We need a robot arm for parts-washing cells. Our dealers sell these cells to engine and gearbox plants, where the arm picks up a rough casting, holds it under the jets, turns it and sets it down. Ordinary arms let water in and die early. This should be a floor-standing six-axis arm that lives in the wash, at IP67, in warm water and detergent. Plan on 300 a year. It's a premium product: cost matters, but a flooded arm costs the dealer more than a dear one.

It has to carry 210 kg, gripper included, rated at the tool flange. Reach should be at least 2.2 m from the base's turning axis to the wrist centre, with at least 300° of swing about the base. The three big axes need 75°/s or better and the wrist axes 100°/s. It should repeat within 0.2 mm. Dealers' forklifts and floors limit us to 1,300 kg, and the base with its cable entry must fit 1.2 by 0.7 m in plan. Tools bolt to an ISO 9409-1-125-6-M10 flange. Our existing controller cabinet drives it from 400 V three-phase, and I want no more than 3 kW on average. A dealer's fitter must be able to change a motor or the cable harness in the cell with hand tools.

We have a normal machine-builder's shop: turning, milling, grinding, hobbing, sheet metal, welding and a paint line. Around us are foundries, forges, moulders, extruders, heat treaters, spring makers and the usual drive and bearing suppliers.

The designer's answer:

**What 210 kg does at full stretch**

The load weighs 210 × 9.81 = 2,060 N. I number the axes J1 (turret) to J6 (flange). The links are 312 mm from J1 to the shoulder, 1,075 to the elbow, then 1,100 along and 225 up to the wrist centre. The flange is 235 further on. With the lower arm 76° forward, reach is 312 + 1,075 sin 76° + √(1,100² + 225²) = 2,478 mm.

The load then hangs 2.40 m from J2, which is 4,950 N m. The arm's own weight brings J2 to an estimated 9,100. For the wrist I assume a gripper that puts the load's centre 300 mm ahead of the flange and 150 mm off its axis.

**Three choices that decide the layout**

| Problem | Option | At the brief's limits | Result |
|---|---|---|---|
| Weight on J2 | Drive alone | 9,100 N m on a 5,000 N m reducer | Fails |
| | Counterweight 0.5 m behind J2 | 4,400 / (9.81 × 0.5) = 900 kg | Breaks the mass limit |
| | Spring balancer | Takes 4,400 N m | Chosen |
| Wrist motors | At the wrist | 39 kg × 9.81 × 1.1 m adds 420 N m to J2's 4,750 | Over 5,000 |
| | Above the elbow, with three concentric shafts | Close to the elbow axis | Chosen |
| Cables past J1 | Round the turret | 1.3 m of slack for 300° at 252 mm radius, in the jets | Loses |
| | Up through J1's centre | Dry, and only twisted | Chosen |

**The balancer**

Three nested springs, 47 N/mm together, pull on a crank of 215 mm. Their force is 10.8 kN with the arm nearly upright and 20.6 kN at 76° forward. There the lever is 213 mm: 20.6 × 213 = 4,400 N m. J2 is left with an estimated 4,750 N m to the front and 4,970 over its back. But 47 N/mm takes a shear modulus of 81.5 GPa. With the 78.5 usual for 51CrV4 the drawn coils give 45, and J2 needs about 5,110 over its back, so before release each spring must lose 4% of its active coils. Its brake holds 35 × 210 = 7,350.

**What each axis needs and gets**

Continuous torque is the motor's stall torque × ratio × 0.8 for the reducer × 0.98 for each gear mesh, capped at the reducer's rating.

| Axis | Needs, N m | Gets, N m | Tilt on main bearings / rating, N m |
|---|---|---|---|
| J1 | 5,200 peak, for an estimated 2,800 kg m² to reach 95°/s in 0.9 s | 4,468; 11,170 peak | 11,000 / 20,000 |
| J2 | 4,970 at 47 N/mm; 5,110 with the springs as drawn | 5,000 | J1's 5,200 + balancer's 20.6 kN × 66 mm = 6,560 / 7,000 |
| J3 | 2,800 load + about 1,000 arm | 4,560 | under 5,000 / 7,000 |
| J4 | 1,145 + under 100 for the hand | 1,411 | 1,850 / 2,900 |
| J5 | 1,145 + under 100 | 1,382 | 1,340 / 2,100 |
| J6 | 310 | 860 | 790 / 1,700 |

J1's torque passes through J2's bearings as tilt, so with a full load at full stretch the controller must hold J1's acceleration down. J1's whole peak, 11,170 + 1,360 = 12,530 N m with the balancer, may come only in an emergency stop, for which they bear 14,000.

The forearm is a tube of 132 mm with a 9 mm wall. At its elbow end the load and wrist give about 3,170 N m on a section modulus of 100,000 mm³. That is 32 MPa, or 79 MPa at 2.5 times the load; sand-cast A356-T6 yields at about 165.

**Drives**

The reducers are bought cycloidal units, each with its own main bearings. J2 and J3 have the motor on the reducer's axis. J1's motor stands aside and drives a 27:90 gear pair, which leaves the middle free for the cable pipe. Its 0.15 mm backlash lies before the 57:1 reducer, so at the wrist centre it shows as 0.15 / 135 / 57 × 2,478 = 0.05 mm.

J1 ends on a 45 mm S355 post in a polyurethane sleeve. The post bends in a crash and is then renewed, and J2's main bearings are checked, for the blow can pass their 14,000 N m. At this thickness S355 yields at 335 MPa, so the post's plastic moment is 45³/6 × 335 = 5.1 kN m.

**Keeping the wash out**

- Cast hoods and lids cover all six motors. Gaskets are 2 mm fluoro rubber squeezed to 1.6 between machined faces, or 4 mm on faces left as cast.
- Purge air at 0.1 bar fills the base, hose, elbow housing and hoods. Relief valves open at 0.2 bar.
- Lip seals keep the forearm tube dry and part the oil rooms.

**Cables and hose**

The harness lies in a loop in the base, so J1's 165° each way is spread over 1.65 m, or 100° per metre. It rises through an acetal-lined pipe into a junction box on the turret. A clamp there takes the twist before the J1 and J2 leads branch off. The rest runs in a 56 mm hose, looped at the shoulder and held at the turret and the elbow housing.

**Pieces and how they are made at 300 a year**

Castings carry the shape, because the volume pays for patterns but hardly for dies. The castings from the elbow outward are aluminium, since J2 has no torque to spare for iron.

| Pieces | Material | Process and what it asks |
|---|---|---|
| Base, balancer shell and plate | cast iron | sand-cast, milled; draft, 3 mm stock |
| Turret, lower arm, rod eye | ductile iron | sand-cast, the first two with cores, milled |
| Elbow housing, forearm, wrist body, bend housing, hoods, lids, junction | aluminium A356-T6 | sand-cast, milled; spot faces under cover screws |
| Spur gears | 42CrMo4 | hobbed after hardening and tempering, so no quench moves them; nitrided |
| Drive shafts | 42CrMo4; J6's of hardened shaft steel | turned, ground on their seats |
| Balancer pins | 16MnCr5 | turned, case-hardened, ground |
| Springs | spring steel | coiled, shot-peened, preset |
| Tray, brackets, clamps, cover plates | S235; wrist cover 6061-T6 | laser-cut; some bent |
| Gaskets; J2 stop pads | FKM; NBR | cut from sheet |

Motors, reducers, mitre gears, bearings, seals, connectors and fittings are bought.

**Building and servicing it**

1. Bolt the pipe and J1 reducer to the base, add the centre gear, and lower the turret on.
2. Fit the junction with its harness, J1's motor, J2's drive and the lower arm.
3. Pin in the balancer, preloaded in a press, with the arm 2° back, where its force is least.
4. Add the elbow, forearm with shafts, wrist motors, wrist body and hand.

Each reducer is centred by its pilots and clocked to each link by one dowel in a radial slot, so pilot and dowel can't fight. The harness changes with its motor plugs on: they pass the junction's window and the hand holes in the hoods. The wrist motors come out behind the rear lid, brakes and all, so the load must come off and the hand hang straight down first. J2's and J3's motors take their brakes with them, and the arm could then fall or be thrown up by the balancer. So before release both joints must get a bolt-on lock, fitted before the motor is loosened and worked out for the arm with its full load and for the balancer's pull.

The screws that join these two motors to their reducers' inputs lie behind the lower arm. So the arm has an M24 plug on each of the two axes, whose 21 mm core lets the screw's 18 mm head through. With the joint locked, the oil drained and the hose held aside, a long 10 mm key takes the screw out there, and the motor leaves its input in the reducer. The new motor's brake is opened with 24 V, so that its shaft can be turned until the key meets the keyway. With the brake shut again, the screw is tightened to only 30 N m, which the brake's 35 holds. The 140 usual for such an M12 would put (140 − 35) × 210 = 22,000 N m on J2's locked reducer.

**Check against the brief**

| Target | Verdict |
|---|---|
| 210 kg at the flange | Not met with the springs as drawn. At 47 N/mm J2 needs an estimated 4,970 of 5,000 N m with the load centred at the flange, to be tested with its motor hot under the hood |
| Reach 2.2 m | Met: 2,478 mm |
| Swing 300° | Met: 330° |
| 75 and 100°/s | To be tested at full load: geared for 85°/s at the slowest big axis and 120 at the wrist, with the motors under 3,450 of 4,000 rpm. But in J2's worst pose 85°/s takes 4,970 × 1.48 / 0.8 = 9.2 kW from a 5.5 kW motor, which can give that only briefly |
| Repeat within 0.2 mm | To be tested |
| 1,300 kg | Likely: 1,180 kg, but the special reducers' masses are estimates; to be weighed |
| 1.2 × 0.7 m | Met: 1,021 × 630 mm, over tray and screw heads |
| IP67 | To be tested, with the customer's detergent on the FKM, and also under the cell's jets, which IP67 doesn't cover |
| Tool flange | Met: six M10 and a 10 mm dowel on 125 mm, spigot 160, bore 80 |
| 400 V | Met by the motors; the buyer must confirm that the existing cabinet gives J1 to J3 16 A each, 40 A peak, and reads the encoders |
| 3 kW average | To be tested |
| Motor or harness change in the cell | Not met yet for J2's and J3's motors, which need their locks; the rest to be tested on the first arm |
| 300 a year | Suits patterns and jigs |
| Life in the wash | Not shown: bearings, gears, springs and castings must be worked out for the buyer's hours and cycle |
| Cost | Not costed; needs quotes for castings and reducers |

Limits and open points:

- J2 has almost no spare continuous torque. A load centred 300 mm ahead of the flange adds 620 N m, which makes 5,590 of 5,000, so it must be held closer in. This is open until the buyer says where the grippers hold it; at 300 mm J2 needs a bigger motor and reducer.
- Only the controller ends the travel of J4 to J6; they have no hard stops. How far J5 could swing the load after a fault must be worked out before release, and stops added if it can reach the arm or a fitter.
- The wrist gearing couples J4, J5 and J6, so the controller must turn their motors together.

J3 has no hard stops either, and that I don't accept, for after a fault it could swing the full load on into a fitter. Before release it must get one at each end, worked out for that load at 95°/s, which may cost some travel. The model still lacks these stops and the locks for J2 and J3.

design.py (build123d, millimetres) builds the pieces and their assembly, and ends with product, the parts list, where each made piece names the folder of its shop programs. Its other words: bodies: what moves as one, the first standing still; joins: how the copies of a body hold; joints: a tree, each at 0 in the pose drawn; loops: pins that close a linkage; couples: gears, screws, belts and cables; springs: their two ends; cables: drawn only; order: each copy with the way it comes from, and how far; show: about six seconds of the product at work; stands: false if it is held, hung or bolted down; mounted: what a wall, door or bench holds; yearly: how many are made in a year; spec: the ratings, loads, sizes and flows of such a product; drives: what moves each axis; tools: tool points with their payload. Part 1 of 5:

FILE: design.py
"""Six-axis wash-down robot, 210 kg payload. It faces -x; the lower arm and the hose are on its left side, -y."""

import math
from collections import defaultdict
from functools import cache
from typing import NamedTuple

from build123d import *


# ---------------------------------------------------------------- axes
J2_X, J2_Z = -312, 670
ARM, OFFSET, FOREARM, HAND = 1075, 225, 1100, 235
LEAN, RISE, ROLL = 34, 22, 4

WORLD = Location()
SHOULDER = Pos(J2_X, 0, J2_Z) * Rot(0, LEAN, 0)
ELBOW = SHOULDER * Pos(0, 0, ARM) * Rot(0, RISE - LEAN, 0)
TUBE = ELBOW * Pos(-FOREARM, 0, OFFSET)
WRIST = TUBE * Rot(ROLL, 0, 0)

STOCK, DRAFT, LEAD_IN = 3, 1.5, 0.5
SPOT_FACE = 1.5  # how deep a cast cover or pad is faced under each screw's head
SLIP, LOOSE, RUN = 0.04, 0.15, 0.1  # on the diameter: the play of a small and of a large pilot, a running gap
PRESS, SEAT = 0.02, 0.01  # on the diameter: a press fit or a large bearing's seat, a small bearing's seat (k5, N6)
GASKET_SHEET, GASKET = 2, 1.6  # soft rubber as cut, and as squeezed between machined faces
THICK_SHEET, THICK_GASKET = 2 * GASKET_SHEET, 2 * GASKET  # the same on a face that stays as cast
CORD, GROOVE_WIDTH, GROOVE_DEPTH = 3, 4, 2.4  # O-rings
PITCH = {4: 0.7, 5: 0.8, 6: 1, 8: 1.25, 10: 1.5, 12: 1.75, 16: 2, 20: 1.5, 24: 3, 32: 1.5}
CLEARANCE = {4: 4.5, 5: 5.5, 6: 6.6, 8: 9, 10: 11, 12: 13.5, 16: 17.5}
HEAD = {4: 7, 5: 8.5, 6: 10, 8: 13, 10: 16, 12: 18, 16: 24}
HARD_WASHER = {10: (10.5, 20, 2), 12: (13, 24, 2.5)}  # ISO 7089, 300 HV: under the highly loaded heads that bear on aluminium

# ---------------------------------------------------------------- drawing aids
# A way is "+x" ... "-z". Across x the coordinates are (y, z), across y (x, z), across z (x, y).


def spot(way, at, u=0, v=0):
    return Vector({"x": (at, u, v), "y": (u, at, v), "z": (u, v, at)}[way[-1]])


def sense(way):
    return -1 if way[0] == "-" else 1


def opposite(way):
    return ("-" if sense(way) > 0 else "+") + way[-1]


def along(way):
    return spot(way, sense(way))


def polar(radius, angle, centre=(0, 0)):
    return centre[0] + radius * math.cos(math.radians(angle)), centre[1] + radius * math.sin(math.radians(angle))


def circle_of(count, radius, first=0, centre=(0, 0)):
    return [polar(radius, first + 360 * k / count, centre) for k in range(count)]


def from_behind(points):
    return [(u, -v) for u, v in points]


def arcs_of(middles, count, step, radius, centre=(0, 0)):
    return [polar(radius, middle + step * (k - (count - 1) / 2), centre) for middle in middles for k in range(count)]


def oblong(u0, u1, v0, v1, radius=0):
    return [(u0, v0, radius), (u1, v0, radius), (u1, v1, radius), (u0, v1, radius)]


def window_at(centre, du, dv, radius=3):
    return oblong(centre[0] - du, centre[0] + du, centre[1] - dv, centre[1] + dv, radius)


def both_sides(half):
    """An outline from its half at positive v."""
    return [*half, *[(c[0], -c[1], *c[2:]) for c in reversed(half)]]


def octagon(flats, cut, radius=0):
    a, b = flats / 2, flats / 2 - cut
    return both_sides([(a, b, radius), (b, a, radius), (-b, a, radius), (-a, b, radius)])


def grown(corners, by):
    """A convex outline, taken anticlockwise, with every side moved outward."""
    out = []
    for before, here, after in zip(corners[-1:] + corners[:-1], corners, corners[1:] + corners[:1]):
        a, b = (Vector(q[1] - p[1], p[0] - q[0]).normalized() for p, q in ((before, here), (here, after)))
        shift = (a + b) * (by / (1 + a.dot(b)))
        out.append((here[0] + shift.X, here[1] + shift.Y, here[2] + by))
    return out


def rounded_face(points, radii):
    """A polygon in space whose corners are rounded."""
    ends, edges = [], []
    for before, here, after, radius in zip(points[-1:] + points[:-1], points, points[1:] + points[:1], radii):
        a, b = (before - here).normalized(), (after - here).normalized()
        half = math.radians(a.get_angle(b)) / 2
        reach = radius / math.tan(half)
        ends.append((here + a * reach, here + (a + b).normalized() * (radius / math.sin(half) - radius) if radius else None, here + b * reach))
    for (start, middle, end), following in zip(ends, ends[1:] + ends[:1]):
        if middle is not None:
            edges.append(Edge.make_three_point_arc(start, middle, end))
        if (following[0] - end).length > 1e-6:
            edges.append(Edge.make_line(end, following[0]))
    return Face(Wire(edges))


def sketch(way, at, corners):
    """A sketch across a way; each corner is (u, v) or (u, v, radius)."""
    return rounded_face([spot(way, at, *c[:2]) for c in corners], [c[2] if len(c) > 2 else 0 for c in corners])


def section(way, profile, centre=(0, 0)):
    """Half a section through an axis; each corner is (r, at) or (r, at, radius)."""
    return rounded_face([spot(way, c[1], centre[0] + c[0], centre[1]) for c in profile], [c[2] if len(c) > 2 else 0 for c in profile])


def axis_of(way, centre=(0, 0)):
    return Axis(spot(way, 0, *centre), along(way))


def edges_at(shape, way, at):
    return [e for e in shape.edges() if all(abs((e @ t).dot(spot(way, 1)) - at) < 1e-3 for t in (0, 0.3, 0.7))]


def slab(way, start, end, corners, draft=0, edges=(0, 0)):
    """A sketch drawn from start to end, narrowing by the draft, with its two rims rounded."""
    face, run = sketch(way, start, corners), spot(way, end - start)
    face = face if face.normal_at().dot(run) > 0 else -face
    solid = Solid.extrude_taper(face, run, draft) if draft else Solid.extrude(face, run)
    for at, radius in zip((start, end), edges):
        solid = solid.fillet(radius, edges_at(solid, way, at)) if radius else solid
    return solid


def parted(way, parting, ends, corners, draft=DRAFT, edge=0):
    """A sketch drawn both ways from a mould's parting."""
    return [slab(way, parting, end, corners, draft, (0, edge)) for end in ends]


def drum(way, start, end, d, centre=(0, 0), draft=0, edge=0):
    narrow = d / 2 - abs(end - start) * math.tan(math.radians(draft))
    return Solid.revolve(section(way, [(0, start), (d / 2, start), (narrow, end, edge), (0, end)], centre), 360, axis_of(way, centre))


def standing(way, at, centre=(0, 0), turn=0):
    """The place of a piece whose own z runs along the way; its x is turned from u toward v."""
    return Plane(spot(way, at, *centre), x_dir=spot(way, 0, *polar(1, turn)), z_dir=along(way)).location


class Holes(NamedTuple):
    """Drilled holes that open toward the way. kind: plain, reamed or tapped; blind ones end in the drill's point."""

    way: str
    at: float
    points: list
    d: float
    depth: float
    kind: str = "plain"
    blind: bool = False
    above: float = 0  # how far the surface may stand above "at"

    @property
    def drill(self):
        return {"plain": self.d, "reamed": round(self.d - 0.3, 1), "tapped": round(self.d - PITCH.get(self.d, 0), 1)}[self.kind]

    @property
    def drilled(self):
        return self.depth + (2 * PITCH[self.d] if self.blind and self.kind == "tapped" else 0)

    def solids(self):
        profile = [(0, self.above), (self.d / 2, self.above), (self.d / 2, -self.depth)]
        if self.blind and self.drill < self.d:
            profile += [(self.drill / 2, -depth) for depth in sorted({self.depth, self.drilled})]
        profile.append((0, -self.drilled - 0.3 * self.drill * self.blind))
        hole = Solid.revolve(section("+z", profile), 360, Axis.Z)
        return [hole.moved(standing(self.way, self.at, p)) for p in self.points]

    def threads(self):
        ends = self.at, self.at - sense(self.way) * self.depth
        return [{"male": False, "d": self.d, "pitch": PITCH[self.d], "from": list(spot(self.way, ends[0], *p)), "to": list(spot(self.way, ends[1], *p))} for p in self.points if self.kind == "tapped"]


class Bolts(NamedTuple):
    """A set of cap screws whose heads bear at "at" and look toward the way; grip is what they clamp.

    Like all nuts and plugs, they are set with anaerobic thread locker, which also seals the threads that run through a wall.
    """

    way: str
    at: float
    points: list
    size: int
    length: int
    grip: float

    def clear(self, depth=None, above=0):
        return Holes(self.way, self.at, self.points, CLEARANCE[self.size], depth or self.grip, above=above)

    def tapped(self, through=None):
        depth = through or math.ceil(self.length - self.grip + 1.5 * PITCH[self.size])
        return Holes(self.way, self.at - sense(self.way) * self.grip, self.points, self.size, depth, "tapped", not through)

    def sunk(self, height):
        return Sinks(self.way, self.at, self.points, HEAD[self.size] + 2, height)

    def places(self):
        return [standing(self.way, self.at, p) for p in self.points]


class Dowels(NamedTuple):
    """Pins that clock a joint at "at": pressed to half their length into the part that looks toward the way, and easy in the part that is put on it"""

    way: str
    at: float
    points: list
    d: int = 10

    def tight(self):
        return Holes(self.way, self.at, self.points, self.d - PRESS, self.d, "reamed", True)

    def easy(self):
        return Holes(opposite(self.way), self.at, self.points, self.d + PRESS, self.d + 2, "reamed", True)

    def slotted(self):
        """In a reducer: a radial slot, so that the pin clocks the joint and the pilot alone centres it."""
        (u, v), depth = self.points[0], self.d + 2
        radius = math.hypot(u, v)
        return Slot(opposite(self.way), self.at + sense(self.way) * depth, (radius - 1, radius + 1), self.d + PRESS, depth, math.degrees(math.atan2(v, u)))


def zero_hole(way, at, centre):
    """One of an axis's two mastering holes; the two pins of the gauge go in only with the axis at zero"""
    return Holes(way, at, [centre], 5, 6, "reamed", True, 2)


def oil_port(way, at, centre, depth):
    """The thread for a plug, and the passage behind it."""
    return [Holes(way, at, [centre], 12, 17, "tapped", True, 1), Holes(way, at, [centre], 8, depth, blind=True)]


class Sinks(NamedTuple):
    """Spot faces and counterbores, with their floor at "at"."""

    way: str
    at: float
    points: list
    d: float
    height: float

    def solids(self):
        return [drum(self.way, self.at, self.at + sense(self.way) * self.height, self.d, p) for p in self.points]


class Seat(NamedTuple):
    """A machined face with stepped bores: steps are (diameter, depth below the face); nothing is cut within "inner"."""

    way: str
    at: float
    centre: tuple
    steps: list
    inner: float = 0

    def revolved(self, profile):
        return Solid.revolve(section(self.way, [(r, self.at - sense(self.way) * depth) for r, depth in profile], self.centre), 360, axis_of(self.way, self.centre))

    def solids(self):
        first, top = self.steps[0], 0
        profile = [(self.inner / 2, -STOCK - 1), (first[0] / 2 + LEAD_IN * bool(first[1]), -STOCK - 1)]
        for d, depth in self.steps:
            profile += [(d / 2 + LEAD_IN, top), (d / 2, top + LEAD_IN)] if depth else []
            profile.append((d / 2, top := depth))
        return [self.revolved([*profile, (self.inner / 2, top)])]

    def core(self):
        """The room as cast, with stock on every wall and floor."""
        profile, top = [(0, -STOCK - 1)], -STOCK - 1
        for d, depth in self.steps:
            if depth > 0:
                profile += [(d / 2 - STOCK, top), (d / 2 - STOCK, top := depth - STOCK)]
        return self.revolved([*profile, (0, top)])


class Flat(NamedTuple):
    """A face that is milled within an outline."""

    way: str
    at: float
    corners: list

    def solids(self):
        return [slab(self.way, self.at, self.at + sense(self.way) * (STOCK + 1), self.corners)]


class Spigot(NamedTuple):
    """A pilot of diameter d, left standing on a face that is cut out to "outer"."""

    way: str
    at: float
    centre: tuple
    d: float
    outer: float
    height: float

    def solids(self):
        profile = [(self.d / 2, 0), (self.outer / 2, 0), (self.outer / 2, self.height), (self.d / 2 - LEAD_IN, self.height), (self.d / 2, self.height - LEAD_IN)]
        return [Solid.revolve(section(self.way, [(r, self.at + sense(self.way) * h) for r, h in profile], self.centre), 360, axis_of(self.way, self.centre))]


class BackFace(NamedTuple):
    """The back of a flange, faced between two diameters by a disc cutter or a blade that comes from the way and reaches behind it."""

    way: str
    at: float
    inner: float
    outer: float

    def solids(self):
        return [Solid.revolve(section(self.way, oblong(self.inner / 2, self.outer / 2, self.at, self.at - sense(self.way) * 2 * STOCK)), 360, axis_of(self.way))]


class BackSpots(NamedTuple):
    """Seats for screw heads on the back of a flange, where no spindle passes the wall: a disc cutter comes from the way and dips in behind the rim, its centre at each point."""

    way: str
    at: float
    points: list
    d: float
    width: float

    def solids(self):
        return [drum(self.way, self.at, self.at - sense(self.way) * self.width, self.d, p) for p in self.points]


class Slot(NamedTuple):
    """A pocket with round ends, its centres at the two values of u before it is turned about z, its floor at "at"."""

    way: str
    at: float
    ends: tuple
    width: float
    height: float
    turn: float = 0

    def solids(self):
        r = self.width / 2
        return [slab(self.way, self.at, self.at + sense(self.way) * self.height, oblong(self.ends[0] - r, self.ends[1] + r, -r, r, r)).rotate(Axis.Z, self.turn)]


class FarSeat(NamedTuple):
    """A bearing's seat in the far wall of a room, with a wider step for its lead-in."""

    way: str
    at: float
    d: float
    depth: float

    @property
    def steps(self):
        return [(self.d, self.depth), (self.d + LEAD_IN, 3 * LEAD_IN)]

    def solids(self):
        return [drum(self.way, self.at + sense(self.way), self.at - sense(self.way) * depth, d) for d, depth in self.steps]


class Groove(NamedTuple):
    """A ring between two diameters, its floor at "at"."""

    way: str
    at: float
    inner: float
    outer: float
    height: float

    def solids(self):
        return [Solid.revolve(section(self.way, oblong(self.inner / 2, self.outer / 2, self.at, self.at + sense(self.way) * self.height)), 360, axis_of(self.way))]


def machine(*features):
    """Takes faces, seats and holes from the part that is being built."""
    if features:
        add([solid for feature in features for solid in feature.solids()], mode=Mode.SUBTRACT)


def threads_of(*features):
    return [thread for f in features if isinstance(f, Holes) for thread in f.threads()]


class Turned(NamedTuple):
    """A stepped round piece along z from 0: outer and inner are (diameter, the z where it ends). Outside corners are chamfered, but for those of the "sharp" diameter."""

    outer: list
    inner: list = []
    chamfer: float = LEAD_IN
    sharp: float = 0

    @property
    def length(self):
        return self.outer[-1][1]

    def contour(self, inside=False):
        steps, side = (self.inner, -1) if inside else (self.outer, 1)
        points, start = [], 0
        for k, (d, end) in enumerate(steps):
            for z, neighbour, run in ((start, k - 1, 1), (end, k + 1, -1)):
                proud = self.chamfer and d not in (0, self.sharp) and (not 0 <= neighbour < len(steps) or side * (d - steps[neighbour][0]) > 2 * self.chamfer)
                points += [(d / 2 - side * self.chamfer, z), (d / 2, z + run * self.chamfer)][::run] if proud else [(d / 2, z)]
            start = end
        return points or [(0, 0), (0, self.length)]

    def sketch(self):
        return section("+z", self.contour() + self.contour(inside=True)[::-1])


# ---------------------------------------------------------------- bought drive units, at their faces
class Motor(NamedTuple):
    square: float
    pilot: float
    bolt_circle: float
    bolt: int
    flange: float
    stator_end: float
    brake_end: float
    length: float
    encoder: float
    shaft: float
    shaft_length: float
    key: tuple


BIG_MOTOR = Motor(174, 114.3, 200, 12, 18, 195, 245, 295, 100, 35, 58, (10, 8, 45, 5))
SMALL_MOTOR = Motor(130, 110, 145, 8, 14, 135, 175, 220, 84, 24, 55, (8, 7, 40, 4))
MOTOR_PILOT = 5


def motor_bolts(motor, way, at, centre):
    return Bolts(way, at + sense(way) * motor.flange, circle_of(4, motor.bolt_circle / 2, 45, centre), motor.bolt, {12: 40, 8: 30}[motor.bolt], motor.flange)


# The J2 and J3 reducers are of one size; lengths run from the carrier's face toward the motor.
RV_CARRIER, RV_SPIGOT, RV_FLANGE = 250, 276, 325
RV_FLANGE_FROM, RV_FLANGE_TO, RV_END, RV_WALL, RV_MOTOR = 72, 98, 126, 130, 155
RV_CARRIER_CIRCLE, RV_CASE_CIRCLE = 110, 150
J2_FACE, J3_FACE, J2_CLOCK = -210, -270, 26  # J2's carrier is turned so far against the arm


def carrier_ring(centre=(0, 0), turn=0):
    return arcs_of([turn + middle for middle in (150, 270, 30)], 10, 11.2, RV_CARRIER_CIRCLE, centre)


def case_bolts(face, centre=(0, 0)):
    return Bolts("-y", face + RV_FLANGE_FROM, circle_of(24, RV_CASE_CIRCLE, 7.5, centre), 12, 50, RV_FLANGE_TO - RV_FLANGE_FROM)


def case_dowel(face, centre=(0, 0)):
    return Dowels("-y", face + RV_FLANGE_TO, [polar(RV_CASE_CIRCLE, 0, centre)])


def carrier_dowel(face, centre=(0, 0), turn=0):
    return Dowels("+y", face, [polar(RV_CARRIER_CIRCLE, 90 + turn, centre)])


# ---------------------------------------------------------------- base
BASE_FRONT, BASE_REAR, BASE_HALF, FOOT_REAR = -350, 414, 305, 255
PAD, FOOT, BOX_TOP, BASE_TOP, BASE_WALL = 6, 43, 172, 215, 13
TAIL_FROM, TAIL_HALF = 215, 216
J1_SEAT, J1_CARRIER, J1_CASE, J1_SPIGOT = 205, 370, 468, 390
J1_CASE_FROM, J1_CASE_TO, J1_TOP, J1_CARRIER_CIRCLE, J1_CASE_CIRCLE = 218, 262, 320, 150, 215
PIPE_FLOOR, PIPE_FLANGE, PIPE_D, PIPE_BORE, PIPE_SPIGOT, PIPE_TOP = 187, 130, 85, 73, 6, 392
PANEL, PANEL_WINDOW = 8, (-165, 165, 50, 178)
TRAY, TRAY_FROM, TRAY_REAR, TRAY_TOP = 4, 335, 670, 200
POST, POST_D, POST_PRESS, POST_SOCKET, POST_HEIGHT, POST_SLEEVE = (315, 0), 45, 0.06, 72, 76, 65
# A bush of 42CrMo4 takes the post's press fit and its edge load, and leaves the iron of the boss about 70 MPa of hoop tension
POST_BUSH, POST_BOSS = 80, 130
CARRIER_BOSS, CARRIER_BOSS_TO = 40, 162  # under each of J1's carrier screws, so that its thread is blind
EARTH_BOSS, EARTH_FACE, DRESSED = (-30, 66), 385, 0.4  # on the floor of the cable way; it is ground bright and masked, and its screw is set dry

FLOOR_HOLES = Holes("+z", FOOT - 2, both_sides([(-312, 236), (-258, 272), (172, 274), (224, 254)]), 24, FOOT - 2)
J1_CARRIER_BOLTS = Bolts("+z", J1_TOP - 18, circle_of(12, J1_CARRIER_CIRCLE, 15), 16, 120, J1_TOP - 18 - J1_SEAT)
J1_CARRIER_DOWEL = Dowels("+z", J1_SEAT, [(J1_CARRIER_CIRCLE, 0)])
PIPE_BOLTS = Bolts("+z", PIPE_FLOOR + 10, circle_of(4, 55, 45), 6, 20, 10)
PANEL_BOLTS = Bolts("+x", BASE_REAR + THICK_GASKET + PANEL, [(y, z) for y in (-185, 0, 185) for z in (32, 196)], 8, 25, THICK_GASKET + PANEL)
TRAY_BOLTS = [Bolts(way, sense(way) * (TAIL_HALF + TRAY), [(365, 66), (365, 128)], 10, 20, TRAY) for way in ("-y", "+y")]
FORK_BOLTS = [Bolts(way, sense(way) * BASE_HALF, [(-160, 81), (-160, 139)], 10, 12, 0) for way in ("-y", "+y")]
POST_SEAT = Seat("+z", BASE_TOP, POST, [(POST_BUSH + 12, 0), (POST_BUSH, POST_SOCKET)])
EARTH_SPOT = Flat("+x", EARTH_FACE, window_at(EARTH_BOSS, 14, 12, 0))
PIPE_SEAT = [(d, BASE_TOP - PIPE_FLOOR + below) for d, below in ((PIPE_FLANGE, 0), (PIPE_D + 2 * GROOVE_WIDTH, GROOVE_DEPTH), (PIPE_D, PIPE_SPIGOT + 2))]
J1_CARRIER_SEAT = Seat("+z", BASE_TOP, (0, 0), [(J1_CASE + 20, 0), (J1_CARRIER, BASE_TOP - J1_SEAT), *PIPE_SEAT], PIPE_BORE - 8)
BASE_CUTS = [
    *[Flat("-z", 0, oblong(x0, x1, side * 160, side * 315, 10)) for x0, x1 in ((-360, -175), (130, 265)) for side in (-1, 1)],
    J1_CARRIER_SEAT,
    POST_SEAT,
    FLOOR_HOLES,
    J1_CARRIER_BOLTS.tapped(),
    EARTH_SPOT,
    Holes("+x", EARTH_FACE, [EARTH_BOSS], 6, 9, "tapped", True),
    J1_CARRIER_DOWEL.tight(),
    zero_hole("+y", 293, (0, 184)),
    Holes("-y", -296, [(-77, 200)], 10, 15, "tapped", True, 1),
    PIPE_BOLTS.tapped(),
    PANEL_BOLTS.tapped(),
    *[b.tapped() for b in TRAY_BOLTS + FORK_BOLTS],
]


def base_plan(inset=0):
    scallop = [(-178 + inset, BASE_HALF - 1 - inset, 14), (-184 + inset, 258 - inset / 2, 20), (-262 + inset / 2, 182 - inset, 20), (BASE_FRONT + 2 + inset, 178 - inset, 14)]
    return both_sides([(TAIL_FROM + 20, TAIL_HALF - 50 - inset, 0), (118 - inset / 2, BASE_HALF - 1 - inset, 20), *scallop])


@cache
def base_room():
    """The sealed hollow under the J1 seat and the cable way to the connector panel: one core."""
    with BuildPart() as room:
        add(slab("z", PAD + 14, BOX_TOP - BASE_WALL, base_plan(BASE_WALL + 2), edges=(8, 8)))
        add(drum("z", 100, J1_SEAT - 30, 470, edge=10))
        add(drum("z", J1_SEAT - 45, J1_SEAT, PIPE_FLANGE + 30), mode=Mode.SUBTRACT)
        add([drum("z", J1_SEAT - 20, CARRIER_BOSS_TO, CARRIER_BOSS, p, 3, 6) for p in J1_CARRIER_BOLTS.points], mode=Mode.SUBTRACT)
        add(drum("z", 100, BASE_TOP + 30, PIPE_D - 2 * STOCK))
        add(slab("x", 180, BASE_REAR + 40, oblong(*PANEL_WINDOW, 15)))
        add(drum("z", BASE_TOP, BASE_TOP - POST_SOCKET - BASE_WALL, POST_BOSS, POST, 3, 8), mode=Mode.SUBTRACT)
        add(slab("z", PANEL_WINDOW[2] - 5, EARTH_BOSS[1] + 10, window_at((EARTH_FACE - 15, EARTH_BOSS[0]), 14, 12, 4), 2, (0, 2)), mode=Mode.SUBTRACT)
        add(drum("x", EARTH_FACE - 5, EARTH_FACE + DRESSED, 15, EARTH_BOSS), mode=Mode.SUBTRACT)
        add([slab("z", PAD, BOX_TOP, window_at((bolts.points[0][0], bolts.at), 13, 29, 6)) for bolts in FORK_BOLTS], mode=Mode.SUBTRACT)
    return room.part


@cache
def base_casting():
    with BuildPart() as base:
        add(slab("z", PAD, FOOT, both_sides([(FOOT_REAR, BASE_HALF - 20, 6), (FOOT_REAR - 20, BASE_HALF, 6), (BASE_FRONT + 31, BASE_HALF, 6), (BASE_FRONT, BASE_HALF - 31, 6)]), DRAFT, (0, 4)))
        for side in (-1, 1):
            front = [(-185, 170), (-185, BASE_HALF), (BASE_FRONT + 31, BASE_HALF), (BASE_FRONT, BASE_HALF - 31), (BASE_FRONT, 170)]
            rear = [(FOOT_REAR, 170), (FOOT_REAR, BASE_HALF - 20), (FOOT_REAR - 20, BASE_HALF), (140, BASE_HALF), (140, 170)]
            add([slab("z", PAD, -STOCK, [(x, side * y, 6) for x, y in pad], 3) for pad in (front, rear)])
        add(slab("z", PAD, BOX_TOP, base_plan(), DRAFT, (0, 7)))
        add(drum("z", PAD, BASE_TOP - 1, 596, draft=DRAFT, edge=22))
        add(slab("z", BOX_TOP - 20, BASE_TOP - 3, both_sides([(-150, 255, 24), (-322, 112, 24)]), 3, (0, 14)))
        add(slab("z", PAD, BOX_TOP + 16, both_sides([(TAIL_FROM + 21, TAIL_HALF - 50, 0), (119, BASE_HALF, 20), (33, BASE_HALF, 12)]), DRAFT, (0, 5)))
        add([slab("z", BOX_TOP - 10, BOX_TOP + 7, window_at((BASE_FRONT + 27, y), 20, 20, 6), DRAFT, (0, 3)) for y in (-95, 95)])
        add(drum("z", BOX_TOP, BASE_TOP + STOCK, J1_CASE + 10, draft=3))
        add(slab("z", PAD, BASE_TOP, oblong(TAIL_FROM, TRAY_FROM, -TAIL_HALF - 12, TAIL_HALF + 12, 16), DRAFT, (0, 6)))
        add(slab("x", TRAY_FROM - 30, BASE_REAR, oblong(-TAIL_HALF, TAIL_HALF, PAD, BASE_TOP, 0)))
        add(drum("z", BASE_TOP - 5, BASE_TOP + STOCK, POST_BUSH + 10, POST, 3))
        add(slab("z", PAD, 84, oblong(BASE_FRONT - 1, BASE_FRONT + 20, -22, 22, 6), DRAFT, (0, 3)))
        add(slab("z", BOX_TOP - 10, BASE_TOP - 2, oblong(-98, -56, -297, -250, 6), DRAFT, (0, 3)))
        for bolts in FORK_BOLTS:
            add([drum("y", bolts.at - sense(bolts.way) * 28, bolts.at, 26, p) for p in bolts.points])
        add(base_room(), mode=Mode.SUBTRACT)
        add([J1_CARRIER_SEAT.core(), POST_SEAT.core(), *Sinks("+z", FLOOR_HOLES.at, FLOOR_HOLES.points, 38, 3).solids()], mode=Mode.SUBTRACT)
    return base.part


def make_base():
    with BuildPart() as base:
        add(base_casting())
        machine(*BASE_CUTS)
    return base.part


TRAY_SIDE = [(TRAY_FROM + 2, TRAY_TOP), (TRAY_FROM + 2, 41), (420, 41), (555, 68), (555, 83), (630, 93), (TRAY_REAR - 2 * TRAY - 4, 118)]
TRAY_HOLES = [(y, z) for y in (-195, -100, 0, 100, 195) for z in (138, 172)]


def make_tray():
    outer, inner = TAIL_HALF + TRAY, TAIL_HALF
    with BuildPart() as tray:
        extrude(sketch("z", 0, both_sides([(TRAY_REAR, outer, 2 * TRAY), (TRAY_FROM, outer)])), TRAY_TOP, dir=(0, 0, 1))
        extrude(sketch("z", 0, both_sides([(TRAY_REAR - TRAY, inner, TRAY), (TRAY_FROM, inner)])), TRAY_TOP, dir=(0, 0, 1), mode=Mode.SUBTRACT)
        extrude(sketch("y", 0, [*TRAY_SIDE, (TRAY_REAR + 1, TRAY_SIDE[-1][1]), (TRAY_REAR + 1, TRAY_TOP)]), outer + 1, both=True, mode=Mode.INTERSECT)
        machine(*[b.clear() for b in TRAY_BOLTS], Holes("+x", TRAY_REAR, TRAY_HOLES, 10, TRAY))
    return tray.part


# ---------------------------------------------------------------- turret
J2 = (J2_X, J2_Z)
DECK_FROM, DECK, CEILING, SKIRT = 345, 388, 368, 504
BOSS_FACE, BOSS_BACK, BOSS_D = -150, J2_FACE + RV_MOTOR, 446
FOOT_WINDOW = [(-385, DECK + 8, 8), (-416, 420, 10), (-416, 462, 10), (-205, 462, 10), (-205, DECK + 8, 10)]
BALANCER_Y, BALANCER_HALF, CHEEK, PIVOT = -204, 156, 28, (305, 656)
LEFT_CHEEK, RIGHT_CHEEK = BALANCER_Y - BALANCER_HALF - CHEEK, BALANCER_Y + BALANCER_HALF + CHEEK
PIN_D, PIN_BODY, PIN_CIRCLE, PIN_CAP = 40, 62, 39, 94
J1_MODULE, J1_PINION, J1_WHEEL = 3, 27, 90
J1_MOTOR, J1_MOTOR_FACE = (0, J1_MODULE * (J1_PINION + J1_WHEEL) / 2), 409
STOP_RADIUS, STOP_ANGLE, STOP_Y, LUG_ANGLE = 276, 127, -142, 50
J1_LUG = [(-240, 75), (-280, 36, 20), (-342, 32, 6)]
CRANK, CRANK_ANGLE, EAR_R = 215, 1, 46
CRANK_PIN = polar(CRANK, CRANK_ANGLE)
EAR_FOOT, EAR_TIP, REAR_STOP_LEAN = (110, -100), (CRANK_PIN[0] + 64, CRANK_PIN[1] - 22), 66
PAD_RUBBER, REAR_PAD = 12, oblong(-28, 28, -13, 13, 4)
JUNCTION_BORE, JUNCTION_FOOT, JUNCTION_OUTLINE = 64, 10, oblong(-74, 74, -66, 43, 8)
JUNCTION_SCREWS = [(x, y) for x in (-67, 67) for y in (-57, 34)]  # before and behind the cheek that bridges it

# The hood over the J1 and the J2 motor; v runs away from the plugs.
HOOD_HALF, HOOD_BELLY, HOOD_LENGTH, HOOD_WALL, HOOD_RIM, HOOD_FLANGE = 112, 170, 312, 5, 18, 10
HOOD_SCREWS = [(side * (HOOD_HALF + 8), v) for side in (-1, 1) for v in (-130, -30, 70)]
HOOD_GRIP = HOOD_FLANGE - SPOT_FACE + GASKET

# Two of J1's case screws lie under the motor hood. Their access holes open wholly inside its gasket, and are plugged.
UNDER_HOOD = [polar(J1_CASE_CIRCLE, a) for a in (45, 60)]
IN_THE_OPEN = [polar(J1_CASE_CIRCLE, 7.5 + 15 * k) for k in (0, 1, 8, 9, 10, 11, 12, 16, 17, 18, 19, 20, 21, 22)]
J1_CASE_BOLTS = Bolts("+z", J1_CASE_TO + 30, IN_THE_OPEN + UNDER_HOOD, 12, 50, 30)
ACCESS_PLUGS = Holes("+z", J1_MOTOR_FACE, UNDER_HOOD, 24, 25, "tapped", True)
J1_CASE_DOWEL, J2_CASE_DOWEL = Dowels("-z", J1_CASE_TO, [(0, -J1_CASE_CIRCLE)]), case_dowel(J2_FACE, J2)
JUNCTION_BOLTS = Bolts("+z", J1_MOTOR_FACE + THICK_GASKET + JUNCTION_FOOT, JUNCTION_SCREWS, 6, 25, THICK_GASKET + JUNCTION_FOOT)
J2_CASE_BOLTS = case_bolts(J2_FACE, J2)
J1_MOTOR_BOLTS = motor_bolts(BIG_MOTOR, "+z", J1_MOTOR_FACE, J1_MOTOR)
J2_MOTOR_BOLTS = motor_bolts(BIG_MOTOR, "+y", BOSS_BACK, J2)
J1_HOOD_BOLTS = Bolts("+z", J1_MOTOR_FACE + HOOD_GRIP, [(J1_MOTOR[0] - v, J1_MOTOR[1] + u) for u, v in HOOD_SCREWS], 6, 25, HOOD_GRIP)
J2_HOOD_BOLTS = Bolts("+y", BOSS_BACK + HOOD_GRIP, [(J2_X + u, J2_Z + v) for u, v in HOOD_SCREWS], 6, 25, HOOD_GRIP)
PIVOT_BOLTS = [Bolts(way, at + sense(way) * 4, circle_of(6, PIN_CIRCLE, 30, PIVOT), 8, 20, 4) for way, at in (("-y", LEFT_CHEEK), ("+y", RIGHT_CHEEK))]
BRACKET_BOLTS = Bolts("-y", LEFT_CHEEK, [(-66, 436), (-66, 487)], 8, 30, 18)
PIPE_SEAL, PIPE_SEAL_AT = (PIPE_D, 110, 12), 376
TURRET_SEATS = [
    Seat("-z", J1_CASE_TO, (0, 0), [(SKIRT + 10, 0), (J1_SPIGOT, 22)], J1_SPIGOT - 8),
    Seat("+z", J1_MOTOR_FACE, J1_MOTOR, [(BIG_MOTOR.pilot, 10)], 86),
    Seat("-z", CEILING - 6, (0, 0), [(144, 0), (125 + PRESS, 13.5), (110, PIPE_SEAL_AT + PIPE_SEAL[2] - CEILING + 6), (PIPE_D + 5, PIPE_TOP + 4 - CEILING + 6)], JUNCTION_BORE - 8),
    Seat("-y", BOSS_FACE, J2, [(RV_FLANGE + 7, J2_FACE + RV_FLANGE_TO - BOSS_FACE), (RV_SPIGOT, J2_FACE + RV_WALL - BOSS_FACE)], BIG_MOTOR.pilot - 10),
    Seat("+y", BOSS_BACK, J2, [(BIG_MOTOR.pilot, 32)], BIG_MOTOR.pilot - 8),
]
DRAINS = Holes("+z", DECK, [(-70, -300), (130, -300), (-180, 188)], 9, DECK - DECK_FROM)
LIFTING_HOLES = Holes("-y", BOSS_FACE, [polar(205, a, J2) for a in (70, 110)], 10, 55, "tapped")
J1_PLUG = Holes("+z", DECK, [(40, -105)], 12, DECK - CEILING, "tapped")
J2_PORT_Y = J2_FACE + RV_END + 2
J2_VENT, J2_DRAIN = oil_port("+z", J2_Z + 199, (J2_X, J2_PORT_Y), 64), oil_port("-x", J2_X - 180, (J2_PORT_Y, J2_Z - 106), 98)
CHEEK_PAD, MIDDLE_PAD = 4, (70, 150, 489, 545)
PIVOT_SEATS = [Holes(way, at, [PIVOT], PIN_BODY, CHEEK, "reamed", above=STOCK) for way, at in (("-y", LEFT_CHEEK), ("+y", RIGHT_CHEEK))]
CHEEK_SCREWS = Bolts("-y", LEFT_CHEEK - CHEEK_PAD, [(x + dx, 362) for x in (-68, 178) for dx in (-24, 0, 24)], 10, 12, 0)
TURRET_CUTS = [
    Flat("+z", J1_MOTOR_FACE, oblong(-140, 198, 36, 317, 10)),
    Flat("+y", BOSS_BACK, oblong(J2_X - 136, J2_X + 133, J2_Z - 194, J2_Z + 134, 10)),
    *TURRET_SEATS,
    *[Sinks(way, at, [PIVOT], PIN_CAP + 12, STOCK + 1) for way, at in (("-y", LEFT_CHEEK), ("+y", RIGHT_CHEEK))],
    *PIVOT_SEATS,
    Holes("+z", DECK, J1_CASE_BOLTS.points, 21, DECK - DECK_FROM + 10, above=75),
    J1_CASE_BOLTS.clear(),
    *[b.tapped() for b in (J2_CASE_BOLTS, J1_MOTOR_BOLTS, J1_HOOD_BOLTS, J2_HOOD_BOLTS, JUNCTION_BOLTS, CHEEK_SCREWS, *PIVOT_BOLTS)],
    ACCESS_PLUGS,
    J1_CASE_DOWEL.tight(),
    J2_CASE_DOWEL.tight(),
    zero_hole("+y", SKIRT / 2, (0, 274)),
    zero_hole("-x", J2_X - BOSS_D / 2, (-130, J2_Z)),
    *J2_VENT,
    *J2_DRAIN,
    BRACKET_BOLTS.clear(),
    J2_MOTOR_BOLTS.tapped(through=RV_MOTOR - RV_WALL),
    DRAINS,
    LIFTING_HOLES,
    J1_PLUG,
    Holes("-y", LEFT_CHEEK, [(x, 392) for x in range(20, 111, 18)], 8, 12, "tapped", True),
    Holes("-y", LEFT_CHEEK - CHEEK_PAD, [(x, z) for x in (180, 216) for z in (528, 558)], 6, 9, "tapped", True),
]
STOP = Pos(J2_X, STOP_Y, J2_Z) * Rot(0, -STOP_ANGLE, 0) * Pos(0, 0, STOP_RADIUS) * Rot(0, 90, 0)
# Leaning back, the inner ear of the crank lands on a second pad, under the hub.
EAR_SLOPE = math.degrees(math.atan2(EAR_TIP[1] - EAR_FOOT[1], EAR_TIP[0] - EAR_FOOT[0]))
REAR_STOP = Pos(J2_X, BOSS_FACE - 14, J2_Z) * Rot(0, REAR_STOP_LEAN, 0) * Pos(EAR_FOOT[0], 0, EAR_FOOT[1]) * Rot(0, -EAR_SLOPE, 0) * Pos(116, 0, 0)


@cache
def turret_casting():
    with BuildPart() as turret:
        revolve(section("z", [(0, J1_CASE_TO - STOCK), (SKIRT / 2, J1_CASE_TO - STOCK), (SKIRT / 2, 285), (SKIRT / 2 - 5, DECK_FROM + 10), (0, DECK_FROM + 10)]), Axis.Z)
        for x, y in J1_CASE_BOLTS.points:
            pocket = slab("z", J1_CASE_BOLTS.at, DECK_FROM + 12, oblong(201, 270, -15, 15, 14))
            add(pocket.rotate(Axis.Z, math.degrees(math.atan2(y, x))), mode=Mode.SUBTRACT)
        deck = [(-385, -146, 20), (-108, -358, 10), (-108, LEFT_CHEEK + 2, 10), (208, LEFT_CHEEK + 2, 12), (250, -60, 60), (250, 70, 60), (200, 314, 30), (-140, 314, 30), (-255, 110, 60), (-385, -25, 30)]
        add(slab("z", DECK_FROM, DECK, deck, edges=(9, 9)))
        with BuildPart(mode=Mode.SUBTRACT):
            add(slab("z", DECK_FROM - 1, DECK - 18, [(-96, -342, 10), (190, -342, 10), (228, -60, 50), (222, 70, 50), (184, 294, 16), (-128, 294, 16), (-215, 140), (-215, -250)]))
            add(drum("z", DECK_FROM - 2, DECK, SKIRT - 16), mode=Mode.SUBTRACT)
        add(slab("z", DECK - 5, J1_MOTOR_FACE + STOCK, oblong(-131, 189, 44, 307, 24), 3))
        add(slab("z", DECK - 5, J1_MOTOR_FACE, grown(JUNCTION_OUTLINE, 4), 3))
        with BuildPart():
            add(slab("z", J1_CASE_TO + 1, J1_CASE_BOLTS.at, both_sides(J1_LUG), DRAFT))
            add(slab("y", -80, 80, [(-345, J1_CASE_TO), (-235, J1_CASE_TO), (-235, J1_CASE_BOLTS.at - 2), (-345, J1_CASE_TO + 14)]), mode=Mode.INTERSECT)
        add([slab("y", y, y + 24, [(-205, 300), (-240, 300, 8), (-350, DECK_FROM + 2), (-205, DECK_FROM + 2)]) for y in (-128, -66)])
        add(slab("y", -190, -166, [(-130, 300), (-160, 300, 8), (-320, DECK_FROM + 2), (-320, DECK - 10), (-130, DECK - 10)]))

        add(slab("y", BOSS_FACE + 2, BOSS_BACK + STOCK, [(-372, DECK_FROM + 4, 10), (-440, 404, 16), (-446, 450, 30), (-480, 600), (-140, 600), (-105, DECK_FROM + 4, 10)], edges=(9, 0)))
        add(slab("y", BOSS_BACK + 10, BOSS_FACE + 24, FOOT_WINDOW), mode=Mode.SUBTRACT)
        revolve(section("y", [(0, BOSS_FACE), (BOSS_D / 2, BOSS_FACE, 8), (BOSS_D / 2, -95, 16), (200, -95), (197, BOSS_BACK - 2), (0, BOSS_BACK - 2)], J2), axis_of("y", J2))
        add(slab("y", BOSS_BACK - 10, BOSS_BACK + STOCK, oblong(J2_X - 131, J2_X + 131, J2_Z - 189, J2_Z + 131, 24)))
        add(slab("z", -70, -12, oblong(-34, 75, -32, 44, 28), edges=(14, 5)).moved(STOP))
        add(slab("y", 22, -14, oblong(-32, 32, -PAD_RUBBER - 34, -PAD_RUBBER, 6), edges=(0, 3)).moved(REAR_STOP))
        add(drum("x", J2_X - 155, J2_DRAIN[0].at, 30, J2_DRAIN[0].points[0], 3, 2))

        add(slab("y", -122, RIGHT_CHEEK - 2, [(-176, DECK - 10), (-176, 806, 16), (-68, 792, 16), (-68, 620, 60), (-120, 520, 60), (-120, DECK - 10)], edges=(10, 6)))
        right = [(-150, 803), (238, 788, 24), (392, 655, 62), (240, 490, 120), (215, DECK - 10), (85, DECK - 10), (85, 590, 60), (-150, 590)]
        add(slab("y", RIGHT_CHEEK - CHEEK, RIGHT_CHEEK, right, edges=(7, 7)))
        left = [(-112, DECK_FROM - 2, 10), (-112, 522, 20), (425, 775, 52), (232, 486, 110), (210, DECK_FROM - 2, 10)]
        add(slab("y", LEFT_CHEEK, LEFT_CHEEK + CHEEK, left, edges=(7, 7)))
        add(slab("y", LEFT_CHEEK + CHEEK + 1, LEFT_CHEEK + BRACKET_BOLTS.grip, [(-120, DECK + 20), (-120, 548), (-12, 548, 12), (235, 660, 12), (250, 580, 12), (150, 480, 60), (150, DECK + 20, 12)]), mode=Mode.SUBTRACT)
        add(slab("y", RIGHT_CHEEK + 1, RIGHT_CHEEK - 12, [(-50, 615, 12), (-50, 775, 12), (225, 763, 12), (240, 730, 12), (235, 590, 12), (190, 500, 60), (185, DECK + 20, 12), (110, DECK + 20, 12), (110, 615, 70)]), mode=Mode.SUBTRACT)
        add([drum("y", at - way * CHEEK, at + way * STOCK, PIN_CAP + 6, PIVOT) for way, at in ((-1, LEFT_CHEEK), (1, RIGHT_CHEEK))])
        add(slab("x", 170, 200, [(LEFT_CHEEK + 20, DECK - 10), (LEFT_CHEEK + 20, 480), (-290, 415, 60), (-120, 415, 60), (RIGHT_CHEEK - 20, 480), (RIGHT_CHEEK - 20, DECK - 10)]))
        for pad in (MIDDLE_PAD, (160, 236, 515, 598), (-44, -4, 430, 505), (-106, -30, 350, 374), (140, 206, 350, 374)):
            add(slab("y", LEFT_CHEEK + 10, LEFT_CHEEK - CHEEK_PAD, oblong(*pad, 5)))

        with BuildPart(mode=Mode.SUBTRACT):
            add(slab("y", BOSS_FACE + 24, -80, [(-385, DECK, 8), (-416, 420, 10), (-450, 590), (-152, 590), (-136, DECK, 10)], edges=(8, 8)))
            add(slab("y", -92, RIGHT_CHEEK - CHEEK - 3, [(-148, 470, 12), (-148, 776, 12), (-50, 766), (-50, 470)], edges=(8, 0)))
            add(drum("y", BOSS_FACE, BOSS_BACK - 18, 360, J2), mode=Mode.SUBTRACT)
        revolve(section("z", [(0, J1_CASE_TO), (J1_SPIGOT / 2 - 4, J1_CASE_TO), (J1_SPIGOT / 2 - 4, 275), (J1_SPIGOT / 2 + 1, 280), (J1_SPIGOT / 2 + 1, J1_TOP + 8, 5), (186, J1_TOP + 8), (186, CEILING, 10), (70, CEILING), (70, CEILING - 6 - STOCK), (0, CEILING - 6 - STOCK)]), Axis.Z, mode=Mode.SUBTRACT)
        add([drum("z", J1_TOP, J1_MOTOR_FACE, 96, J1_MOTOR), drum("z", J1_TOP, J1_MOTOR_FACE + 10, JUNCTION_BORE)], mode=Mode.SUBTRACT)
        add([seat.core() for seat in TURRET_SEATS], mode=Mode.SUBTRACT)
    return turret.part


def make_turret():
    with BuildPart() as turret:
        add(turret_casting())
        machine(*TURRET_CUTS)
    return turret.part


# ---------------------------------------------------------------- junction: the box over the J1 pipe, where the harness is clamped and the J1 and J2 lines branch off
# The harness is made up in it on the bench. Its plugs pass the lid's window and the glands' holes, for the glands' inserts are split.
JUNCTION_HALF, JUNCTION_FACE, JUNCTION_BACK, JUNCTION_TOP, JUNCTION_FLAT, JUNCTION_WALL = 63, -42, 43, 162, 59, 8
JUNCTION_WINDOW, JUNCTION_LID_OUTLINE, JUNCTION_SHEET = oblong(-47, 47, 19, 154, 8), oblong(-62, 62, 12, JUNCTION_TOP - 1, 8), 6
JUNCTION_LID_BOLTS = Bolts("-y", JUNCTION_FACE - GASKET - JUNCTION_SHEET, [(x, z) for x in (-54.5, 54.5) for z in (24, 88, 150)], 6, 20, GASKET + JUNCTION_SHEET)
OUTLET, OUTLET_BORE = (-12, 86), 48
FITTING_SPAN, FITTING_FLANGE, FITTING_D, FITTING_LENGTH = 39, 6, 66, 40
OUTLET_BOLTS = Bolts("-y", JUNCTION_LID_BOLTS.at - FITTING_FLANGE, [(OUTLET[0], OUTLET[1] + dz) for dz in (-FITTING_SPAN, FITTING_SPAN)], 6, 12, FITTING_FLANGE)
JUNCTION_GLANDS = [Holes(way, sense(way) * JUNCTION_FLAT, [(4, 92), (4, 136)], 32, 14, "tapped") for way in ("+x", "-x")]
JUNCTION_PURGE = [glands._replace(points=[(4, 48)], d=12) for glands in JUNCTION_GLANDS]
# The clamp, DIN 3015 group 6, takes J1's twist before the branches leave.
HARNESS_CLAMP, HARNESS_PAD, HARNESS_Z, HARNESS_SPAN = (86, 66, 30), 27, 39, 33
HARNESS_BOLTS = Bolts("-y", HARNESS_PAD - 52, [(x, HARNESS_Z) for x in (-HARNESS_SPAN, HARNESS_SPAN)], 6, 60, 52)
TRUNKS = {"Power": 26, "Signal": 17}
HARNESS_LANES = [(TRUNKS["Power"], (5, -14)), (TRUNKS["Signal"], (8, 7.5)), (8, (-13, -6)), (8, (-7, 4))]  # power, signal and two air lines: the diameter, and the place in pipe and clamp
JUNCTION_CUTS = [
    Flat("-z", 0, grown(JUNCTION_OUTLINE, 5)),
    Flat("-y", JUNCTION_FACE, oblong(-75, 75, JUNCTION_FOOT + 1, JUNCTION_TOP + 10, 10)),
    *[Flat(glands.way, glands.at, oblong(-21, 29, 30, JUNCTION_TOP + 10, 10)) for glands in JUNCTION_GLANDS],
    Holes("+z", JUNCTION_FOOT, JUNCTION_SCREWS, CLEARANCE[6], JUNCTION_FOOT, above=1),
    JUNCTION_LID_BOLTS.tapped(),
    HARNESS_BOLTS.tapped(),
    *JUNCTION_GLANDS,
    *JUNCTION_PURGE,
]


def fitting_outline(z=0):
    """The oval of a conduit fitting's flange."""
    return [(0, z - 58, 13), (43, z, FITTING_D / 2), (0, z + 58, 13), (-43, z, FITTING_D / 2)]


@cache
def junction_casting():
    with BuildPart() as junction:
        add(slab("y", JUNCTION_FACE - STOCK, JUNCTION_BACK, oblong(-JUNCTION_HALF, JUNCTION_HALF, 2, JUNCTION_TOP, 8), DRAFT, (0, 3)))
        add(slab("z", -STOCK, JUNCTION_FOOT, JUNCTION_OUTLINE))
        with BuildPart(mode=Mode.SUBTRACT):
            add(slab("y", JUNCTION_FACE - STOCK, JUNCTION_BACK - JUNCTION_WALL, JUNCTION_WINDOW, 1, (0, 3)))
            add(slab("y", JUNCTION_BACK, HARNESS_PAD, oblong(-50, 50, 15, HARNESS_Z + 18), DRAFT), mode=Mode.SUBTRACT)
            add(drum("z", -10, JUNCTION_WINDOW[0][1] + 2, JUNCTION_BORE - 2, (0, -4)))
    return junction.part


def make_junction():
    with BuildPart() as junction:
        add(junction_casting())
        machine(*JUNCTION_CUTS)
    return junction.part


# ---------------------------------------------------------------- lower arm, in the shoulder's frame
ARM_NEAR, ARM_PARTING, ARM_WALL = -325, -240, 13
HUB_R, HEAD_R, HUB_FACE, HEAD_FACE = 168, 158, -154, -222
ARM_ROWS = [(130, -171, 140), (260, -157, 101), (400, -137, 102), (540, -129, 107), (700, -126, 107), (820, -127, 112), (940, -139, 135)]  # z, front, rear
ARM_FAR = [(-220, HUB_FACE), (262, HUB_FACE, 80), (360, -97, 160), (500, -92, 220), (640, -157, 300), (838, -157, 40), (902, HEAD_FACE, 40), (ARM + 220, HEAD_FACE)]  # z, y
EAR_OUTER, FORK_GAP, EAR_INNER = -286, 56, -155
J2_BOLT_SEAT, J3_BOLT_SEAT = -285, -305
LUG_FACE, REAR_PADS, REAR_PAD_FACE = -128, (462, 680), -312
HOSE_D, SLOT = 56, (-32, 32, 245, 815)
GUARD, CLAMP_SPAN, CLAMP_WIDTH, CLAMP = (-66, 66, 405, 642), 45, 44, 3
ARM_CLAMPS, ARM_SPOTS = (305, 848), [(-80, 427), (-81, 672), (-76, 901)]

J2_ARM_BOLTS = Bolts("-y", J2_BOLT_SEAT, carrier_ring(turn=J2_CLOCK), 12, 95, J2_FACE - J2_BOLT_SEAT)
J3_ARM_BOLTS = Bolts("-y", J3_BOLT_SEAT, carrier_ring((0, ARM)), 12, 55, J3_FACE - J3_BOLT_SEAT)

CRANK_BOLTS = Bolts("-y", EAR_OUTER - 5, circle_of(4, 30, 45, CRANK_PIN), 6, 16, 5)
GUARD_BOLTS = Bolts("-y", ARM_NEAR - CLAMP, [(x, z) for x in (-55, 55) for z in (427, 620)], 6, 12, CLAMP)
ARM_CLAMP_BOLTS = Bolts("-y", ARM_NEAR - CLAMP, [(x, z) for x in (-CLAMP_SPAN, CLAMP_SPAN) for z in ARM_CLAMPS], 6, 12, CLAMP)
ARM_PLUGS = [Holes("-y", J2_BOLT_SEAT - STOCK, [(0, 68)], 12, 30, "tapped"), Holes("-y", J3_BOLT_SEAT - STOCK, [(0, ARM + 68)], 12, 28, "tapped")]
# On the axes of J2 and J3: through these a key reaches the screw that joins the motor to the reducer's input
INPUT_PLUGS = [plug._replace(points=[centre], d=24) for plug, centre in zip(ARM_PLUGS, ((0, 0), (0, ARM)))]
J2_ARM_DOWEL, J3_ARM_DOWEL = carrier_dowel(J2_FACE, turn=J2_CLOCK), carrier_dowel(J3_FACE, (0, ARM))
ARM_DRAINS = Holes("+y", HUB_FACE, [(-151, 66), (-148, 135), (94, 148)], 12, ARM_WALL + 3, blind=True, above=1)  # at the hollow's low points
ARM_SEATS = [
    Seat("+y", HUB_FACE, (0, 0), [(RV_SPIGOT + 8, HUB_FACE - J2_FACE - 8), (RV_CARRIER, HUB_FACE - J2_FACE)], 172),
    Seat("+y", HEAD_FACE, (0, ARM), [(RV_SPIGOT + 8, HEAD_FACE - J3_FACE - 8), (RV_CARRIER, HEAD_FACE - J3_FACE)], 172),
]
ARM_CUTS = [
    *ARM_SEATS,
    *[Seat("-y", b.at, centre, [(246, 0)], 194) for b, centre in ((J2_ARM_BOLTS, (0, 0)), (J3_ARM_BOLTS, (0, ARM)))],
    Sinks("-y", EAR_OUTER, [CRANK_PIN], 80, STOCK + 1),
    Holes("-y", EAR_OUTER, [CRANK_PIN], PIN_D, EAR_INNER - EAR_OUTER, "reamed"),
    J2_ARM_BOLTS.clear(),
    J3_ARM_BOLTS.clear(),
    CRANK_BOLTS.tapped(),
    GUARD_BOLTS.tapped(through=ARM_WALL),
    ARM_CLAMP_BOLTS.tapped(through=ARM_WALL),
    *ARM_PLUGS,
    *INPUT_PLUGS,
    ARM_DRAINS,
    J2_ARM_DOWEL.tight(),
    J3_ARM_DOWEL.tight(),
    zero_hole("-x", 2 - HUB_R, (-175, 0)),
    zero_hole("+z", ARM + HEAD_R, (0, ARM_PARTING)),
    Holes("-y", ARM_NEAR, [(x, 186) for x in range(-112, -31, 16)] + [(-147, -25)], 6, 8, "tapped", True),
    Holes("-y", ARM_NEAR, [(x, z) for x in (-48, 48) for z in (342, 366, 776, 800)], 6, ARM_WALL, "tapped"),
]


def arm_outline(y, front=0, rear=0, ends=0):
    """The side outline of the arm at y, set in at its front, at its rear and round its two hubs."""
    hub, head = HUB_R - ends, HEAD_R - ends
    edges = [Edge.make_three_point_arc((-hub, y, 0), (0, y, -hub), (hub, y, 0)), Edge.make_three_point_arc((head, y, ARM), (0, y, ARM + head), (-head, y, ARM))]
    for column, side, inset in ((1, -1, front), (2, 1, rear)):
        points = [(side * hub, y, 0), *[(row[column] - side * inset, y, row[0]) for row in ARM_ROWS], (side * head, y, ARM)]
        edges.append(Edge.make_spline([Vector(p) for p in points], [Vector(0, 0, 1)] * 2, parameters=[p[2] for p in points], scale=False))
    return Wire(edges)


def beyond_arm(inset=0):
    """All that lies past the arm's right face."""
    return slab("x", -300, 300, [*[(c[1] - inset, c[0], *c[2:]) for c in ARM_FAR], (0, ARM_FAR[-1][0]), (0, ARM_FAR[0][0])])


def fork_slot(wall=0):
    return slab("y", BALANCER_Y - FORK_GAP / 2 + 1 - wall, BALANCER_Y + FORK_GAP / 2 + wall, oblong(100 - wall, 320, -140, 135 + wall))


@cache
def arm_room():
    """The hollow of the arm and the slot that the hose dips into: one core."""
    with BuildPart() as room:
        add(Solid.make_loft([arm_outline(ARM_NEAR + ARM_WALL, 19 + ARM_WALL, 4 + ARM_WALL, 24), arm_outline(ARM_PARTING, ARM_WALL, ARM_WALL, ARM_WALL), arm_outline(-70, 5 + ARM_WALL, 5 + ARM_WALL, 18)], ruled=True))
        add(beyond_arm(ARM_WALL), mode=Mode.SUBTRACT)
        add([drum("y", ARM_NEAR, 0, 2 * r, (0, z)) for r, z in ((HUB_R - 5, 0), (HEAD_R + 2, ARM))], mode=Mode.SUBTRACT)
        add(fork_slot(ARM_WALL), mode=Mode.SUBTRACT)
        add(slab("y", ARM_NEAR - 40, ARM_NEAR + 30, oblong(*SLOT, 16)))
    return room.part


@cache
def arm_skin():
    with BuildPart() as arm:
        add(Solid.make_loft([arm_outline(ARM_NEAR, 21, 4, 7), arm_outline(ARM_PARTING), arm_outline(-70, 5, 5, 5)], ruled=True))
        add(beyond_arm(), mode=Mode.SUBTRACT)
        far = [e for e in arm.edges() if len([f for f in arm.faces() if f.geom_type != GeomType.BSPLINE and e in f.edges()]) == 1 and e.center().Y > ARM_PARTING + 5]
        fillet(far, 9)
        fillet(edges_at(arm.part, "y", ARM_NEAR), 14)
    return arm.part
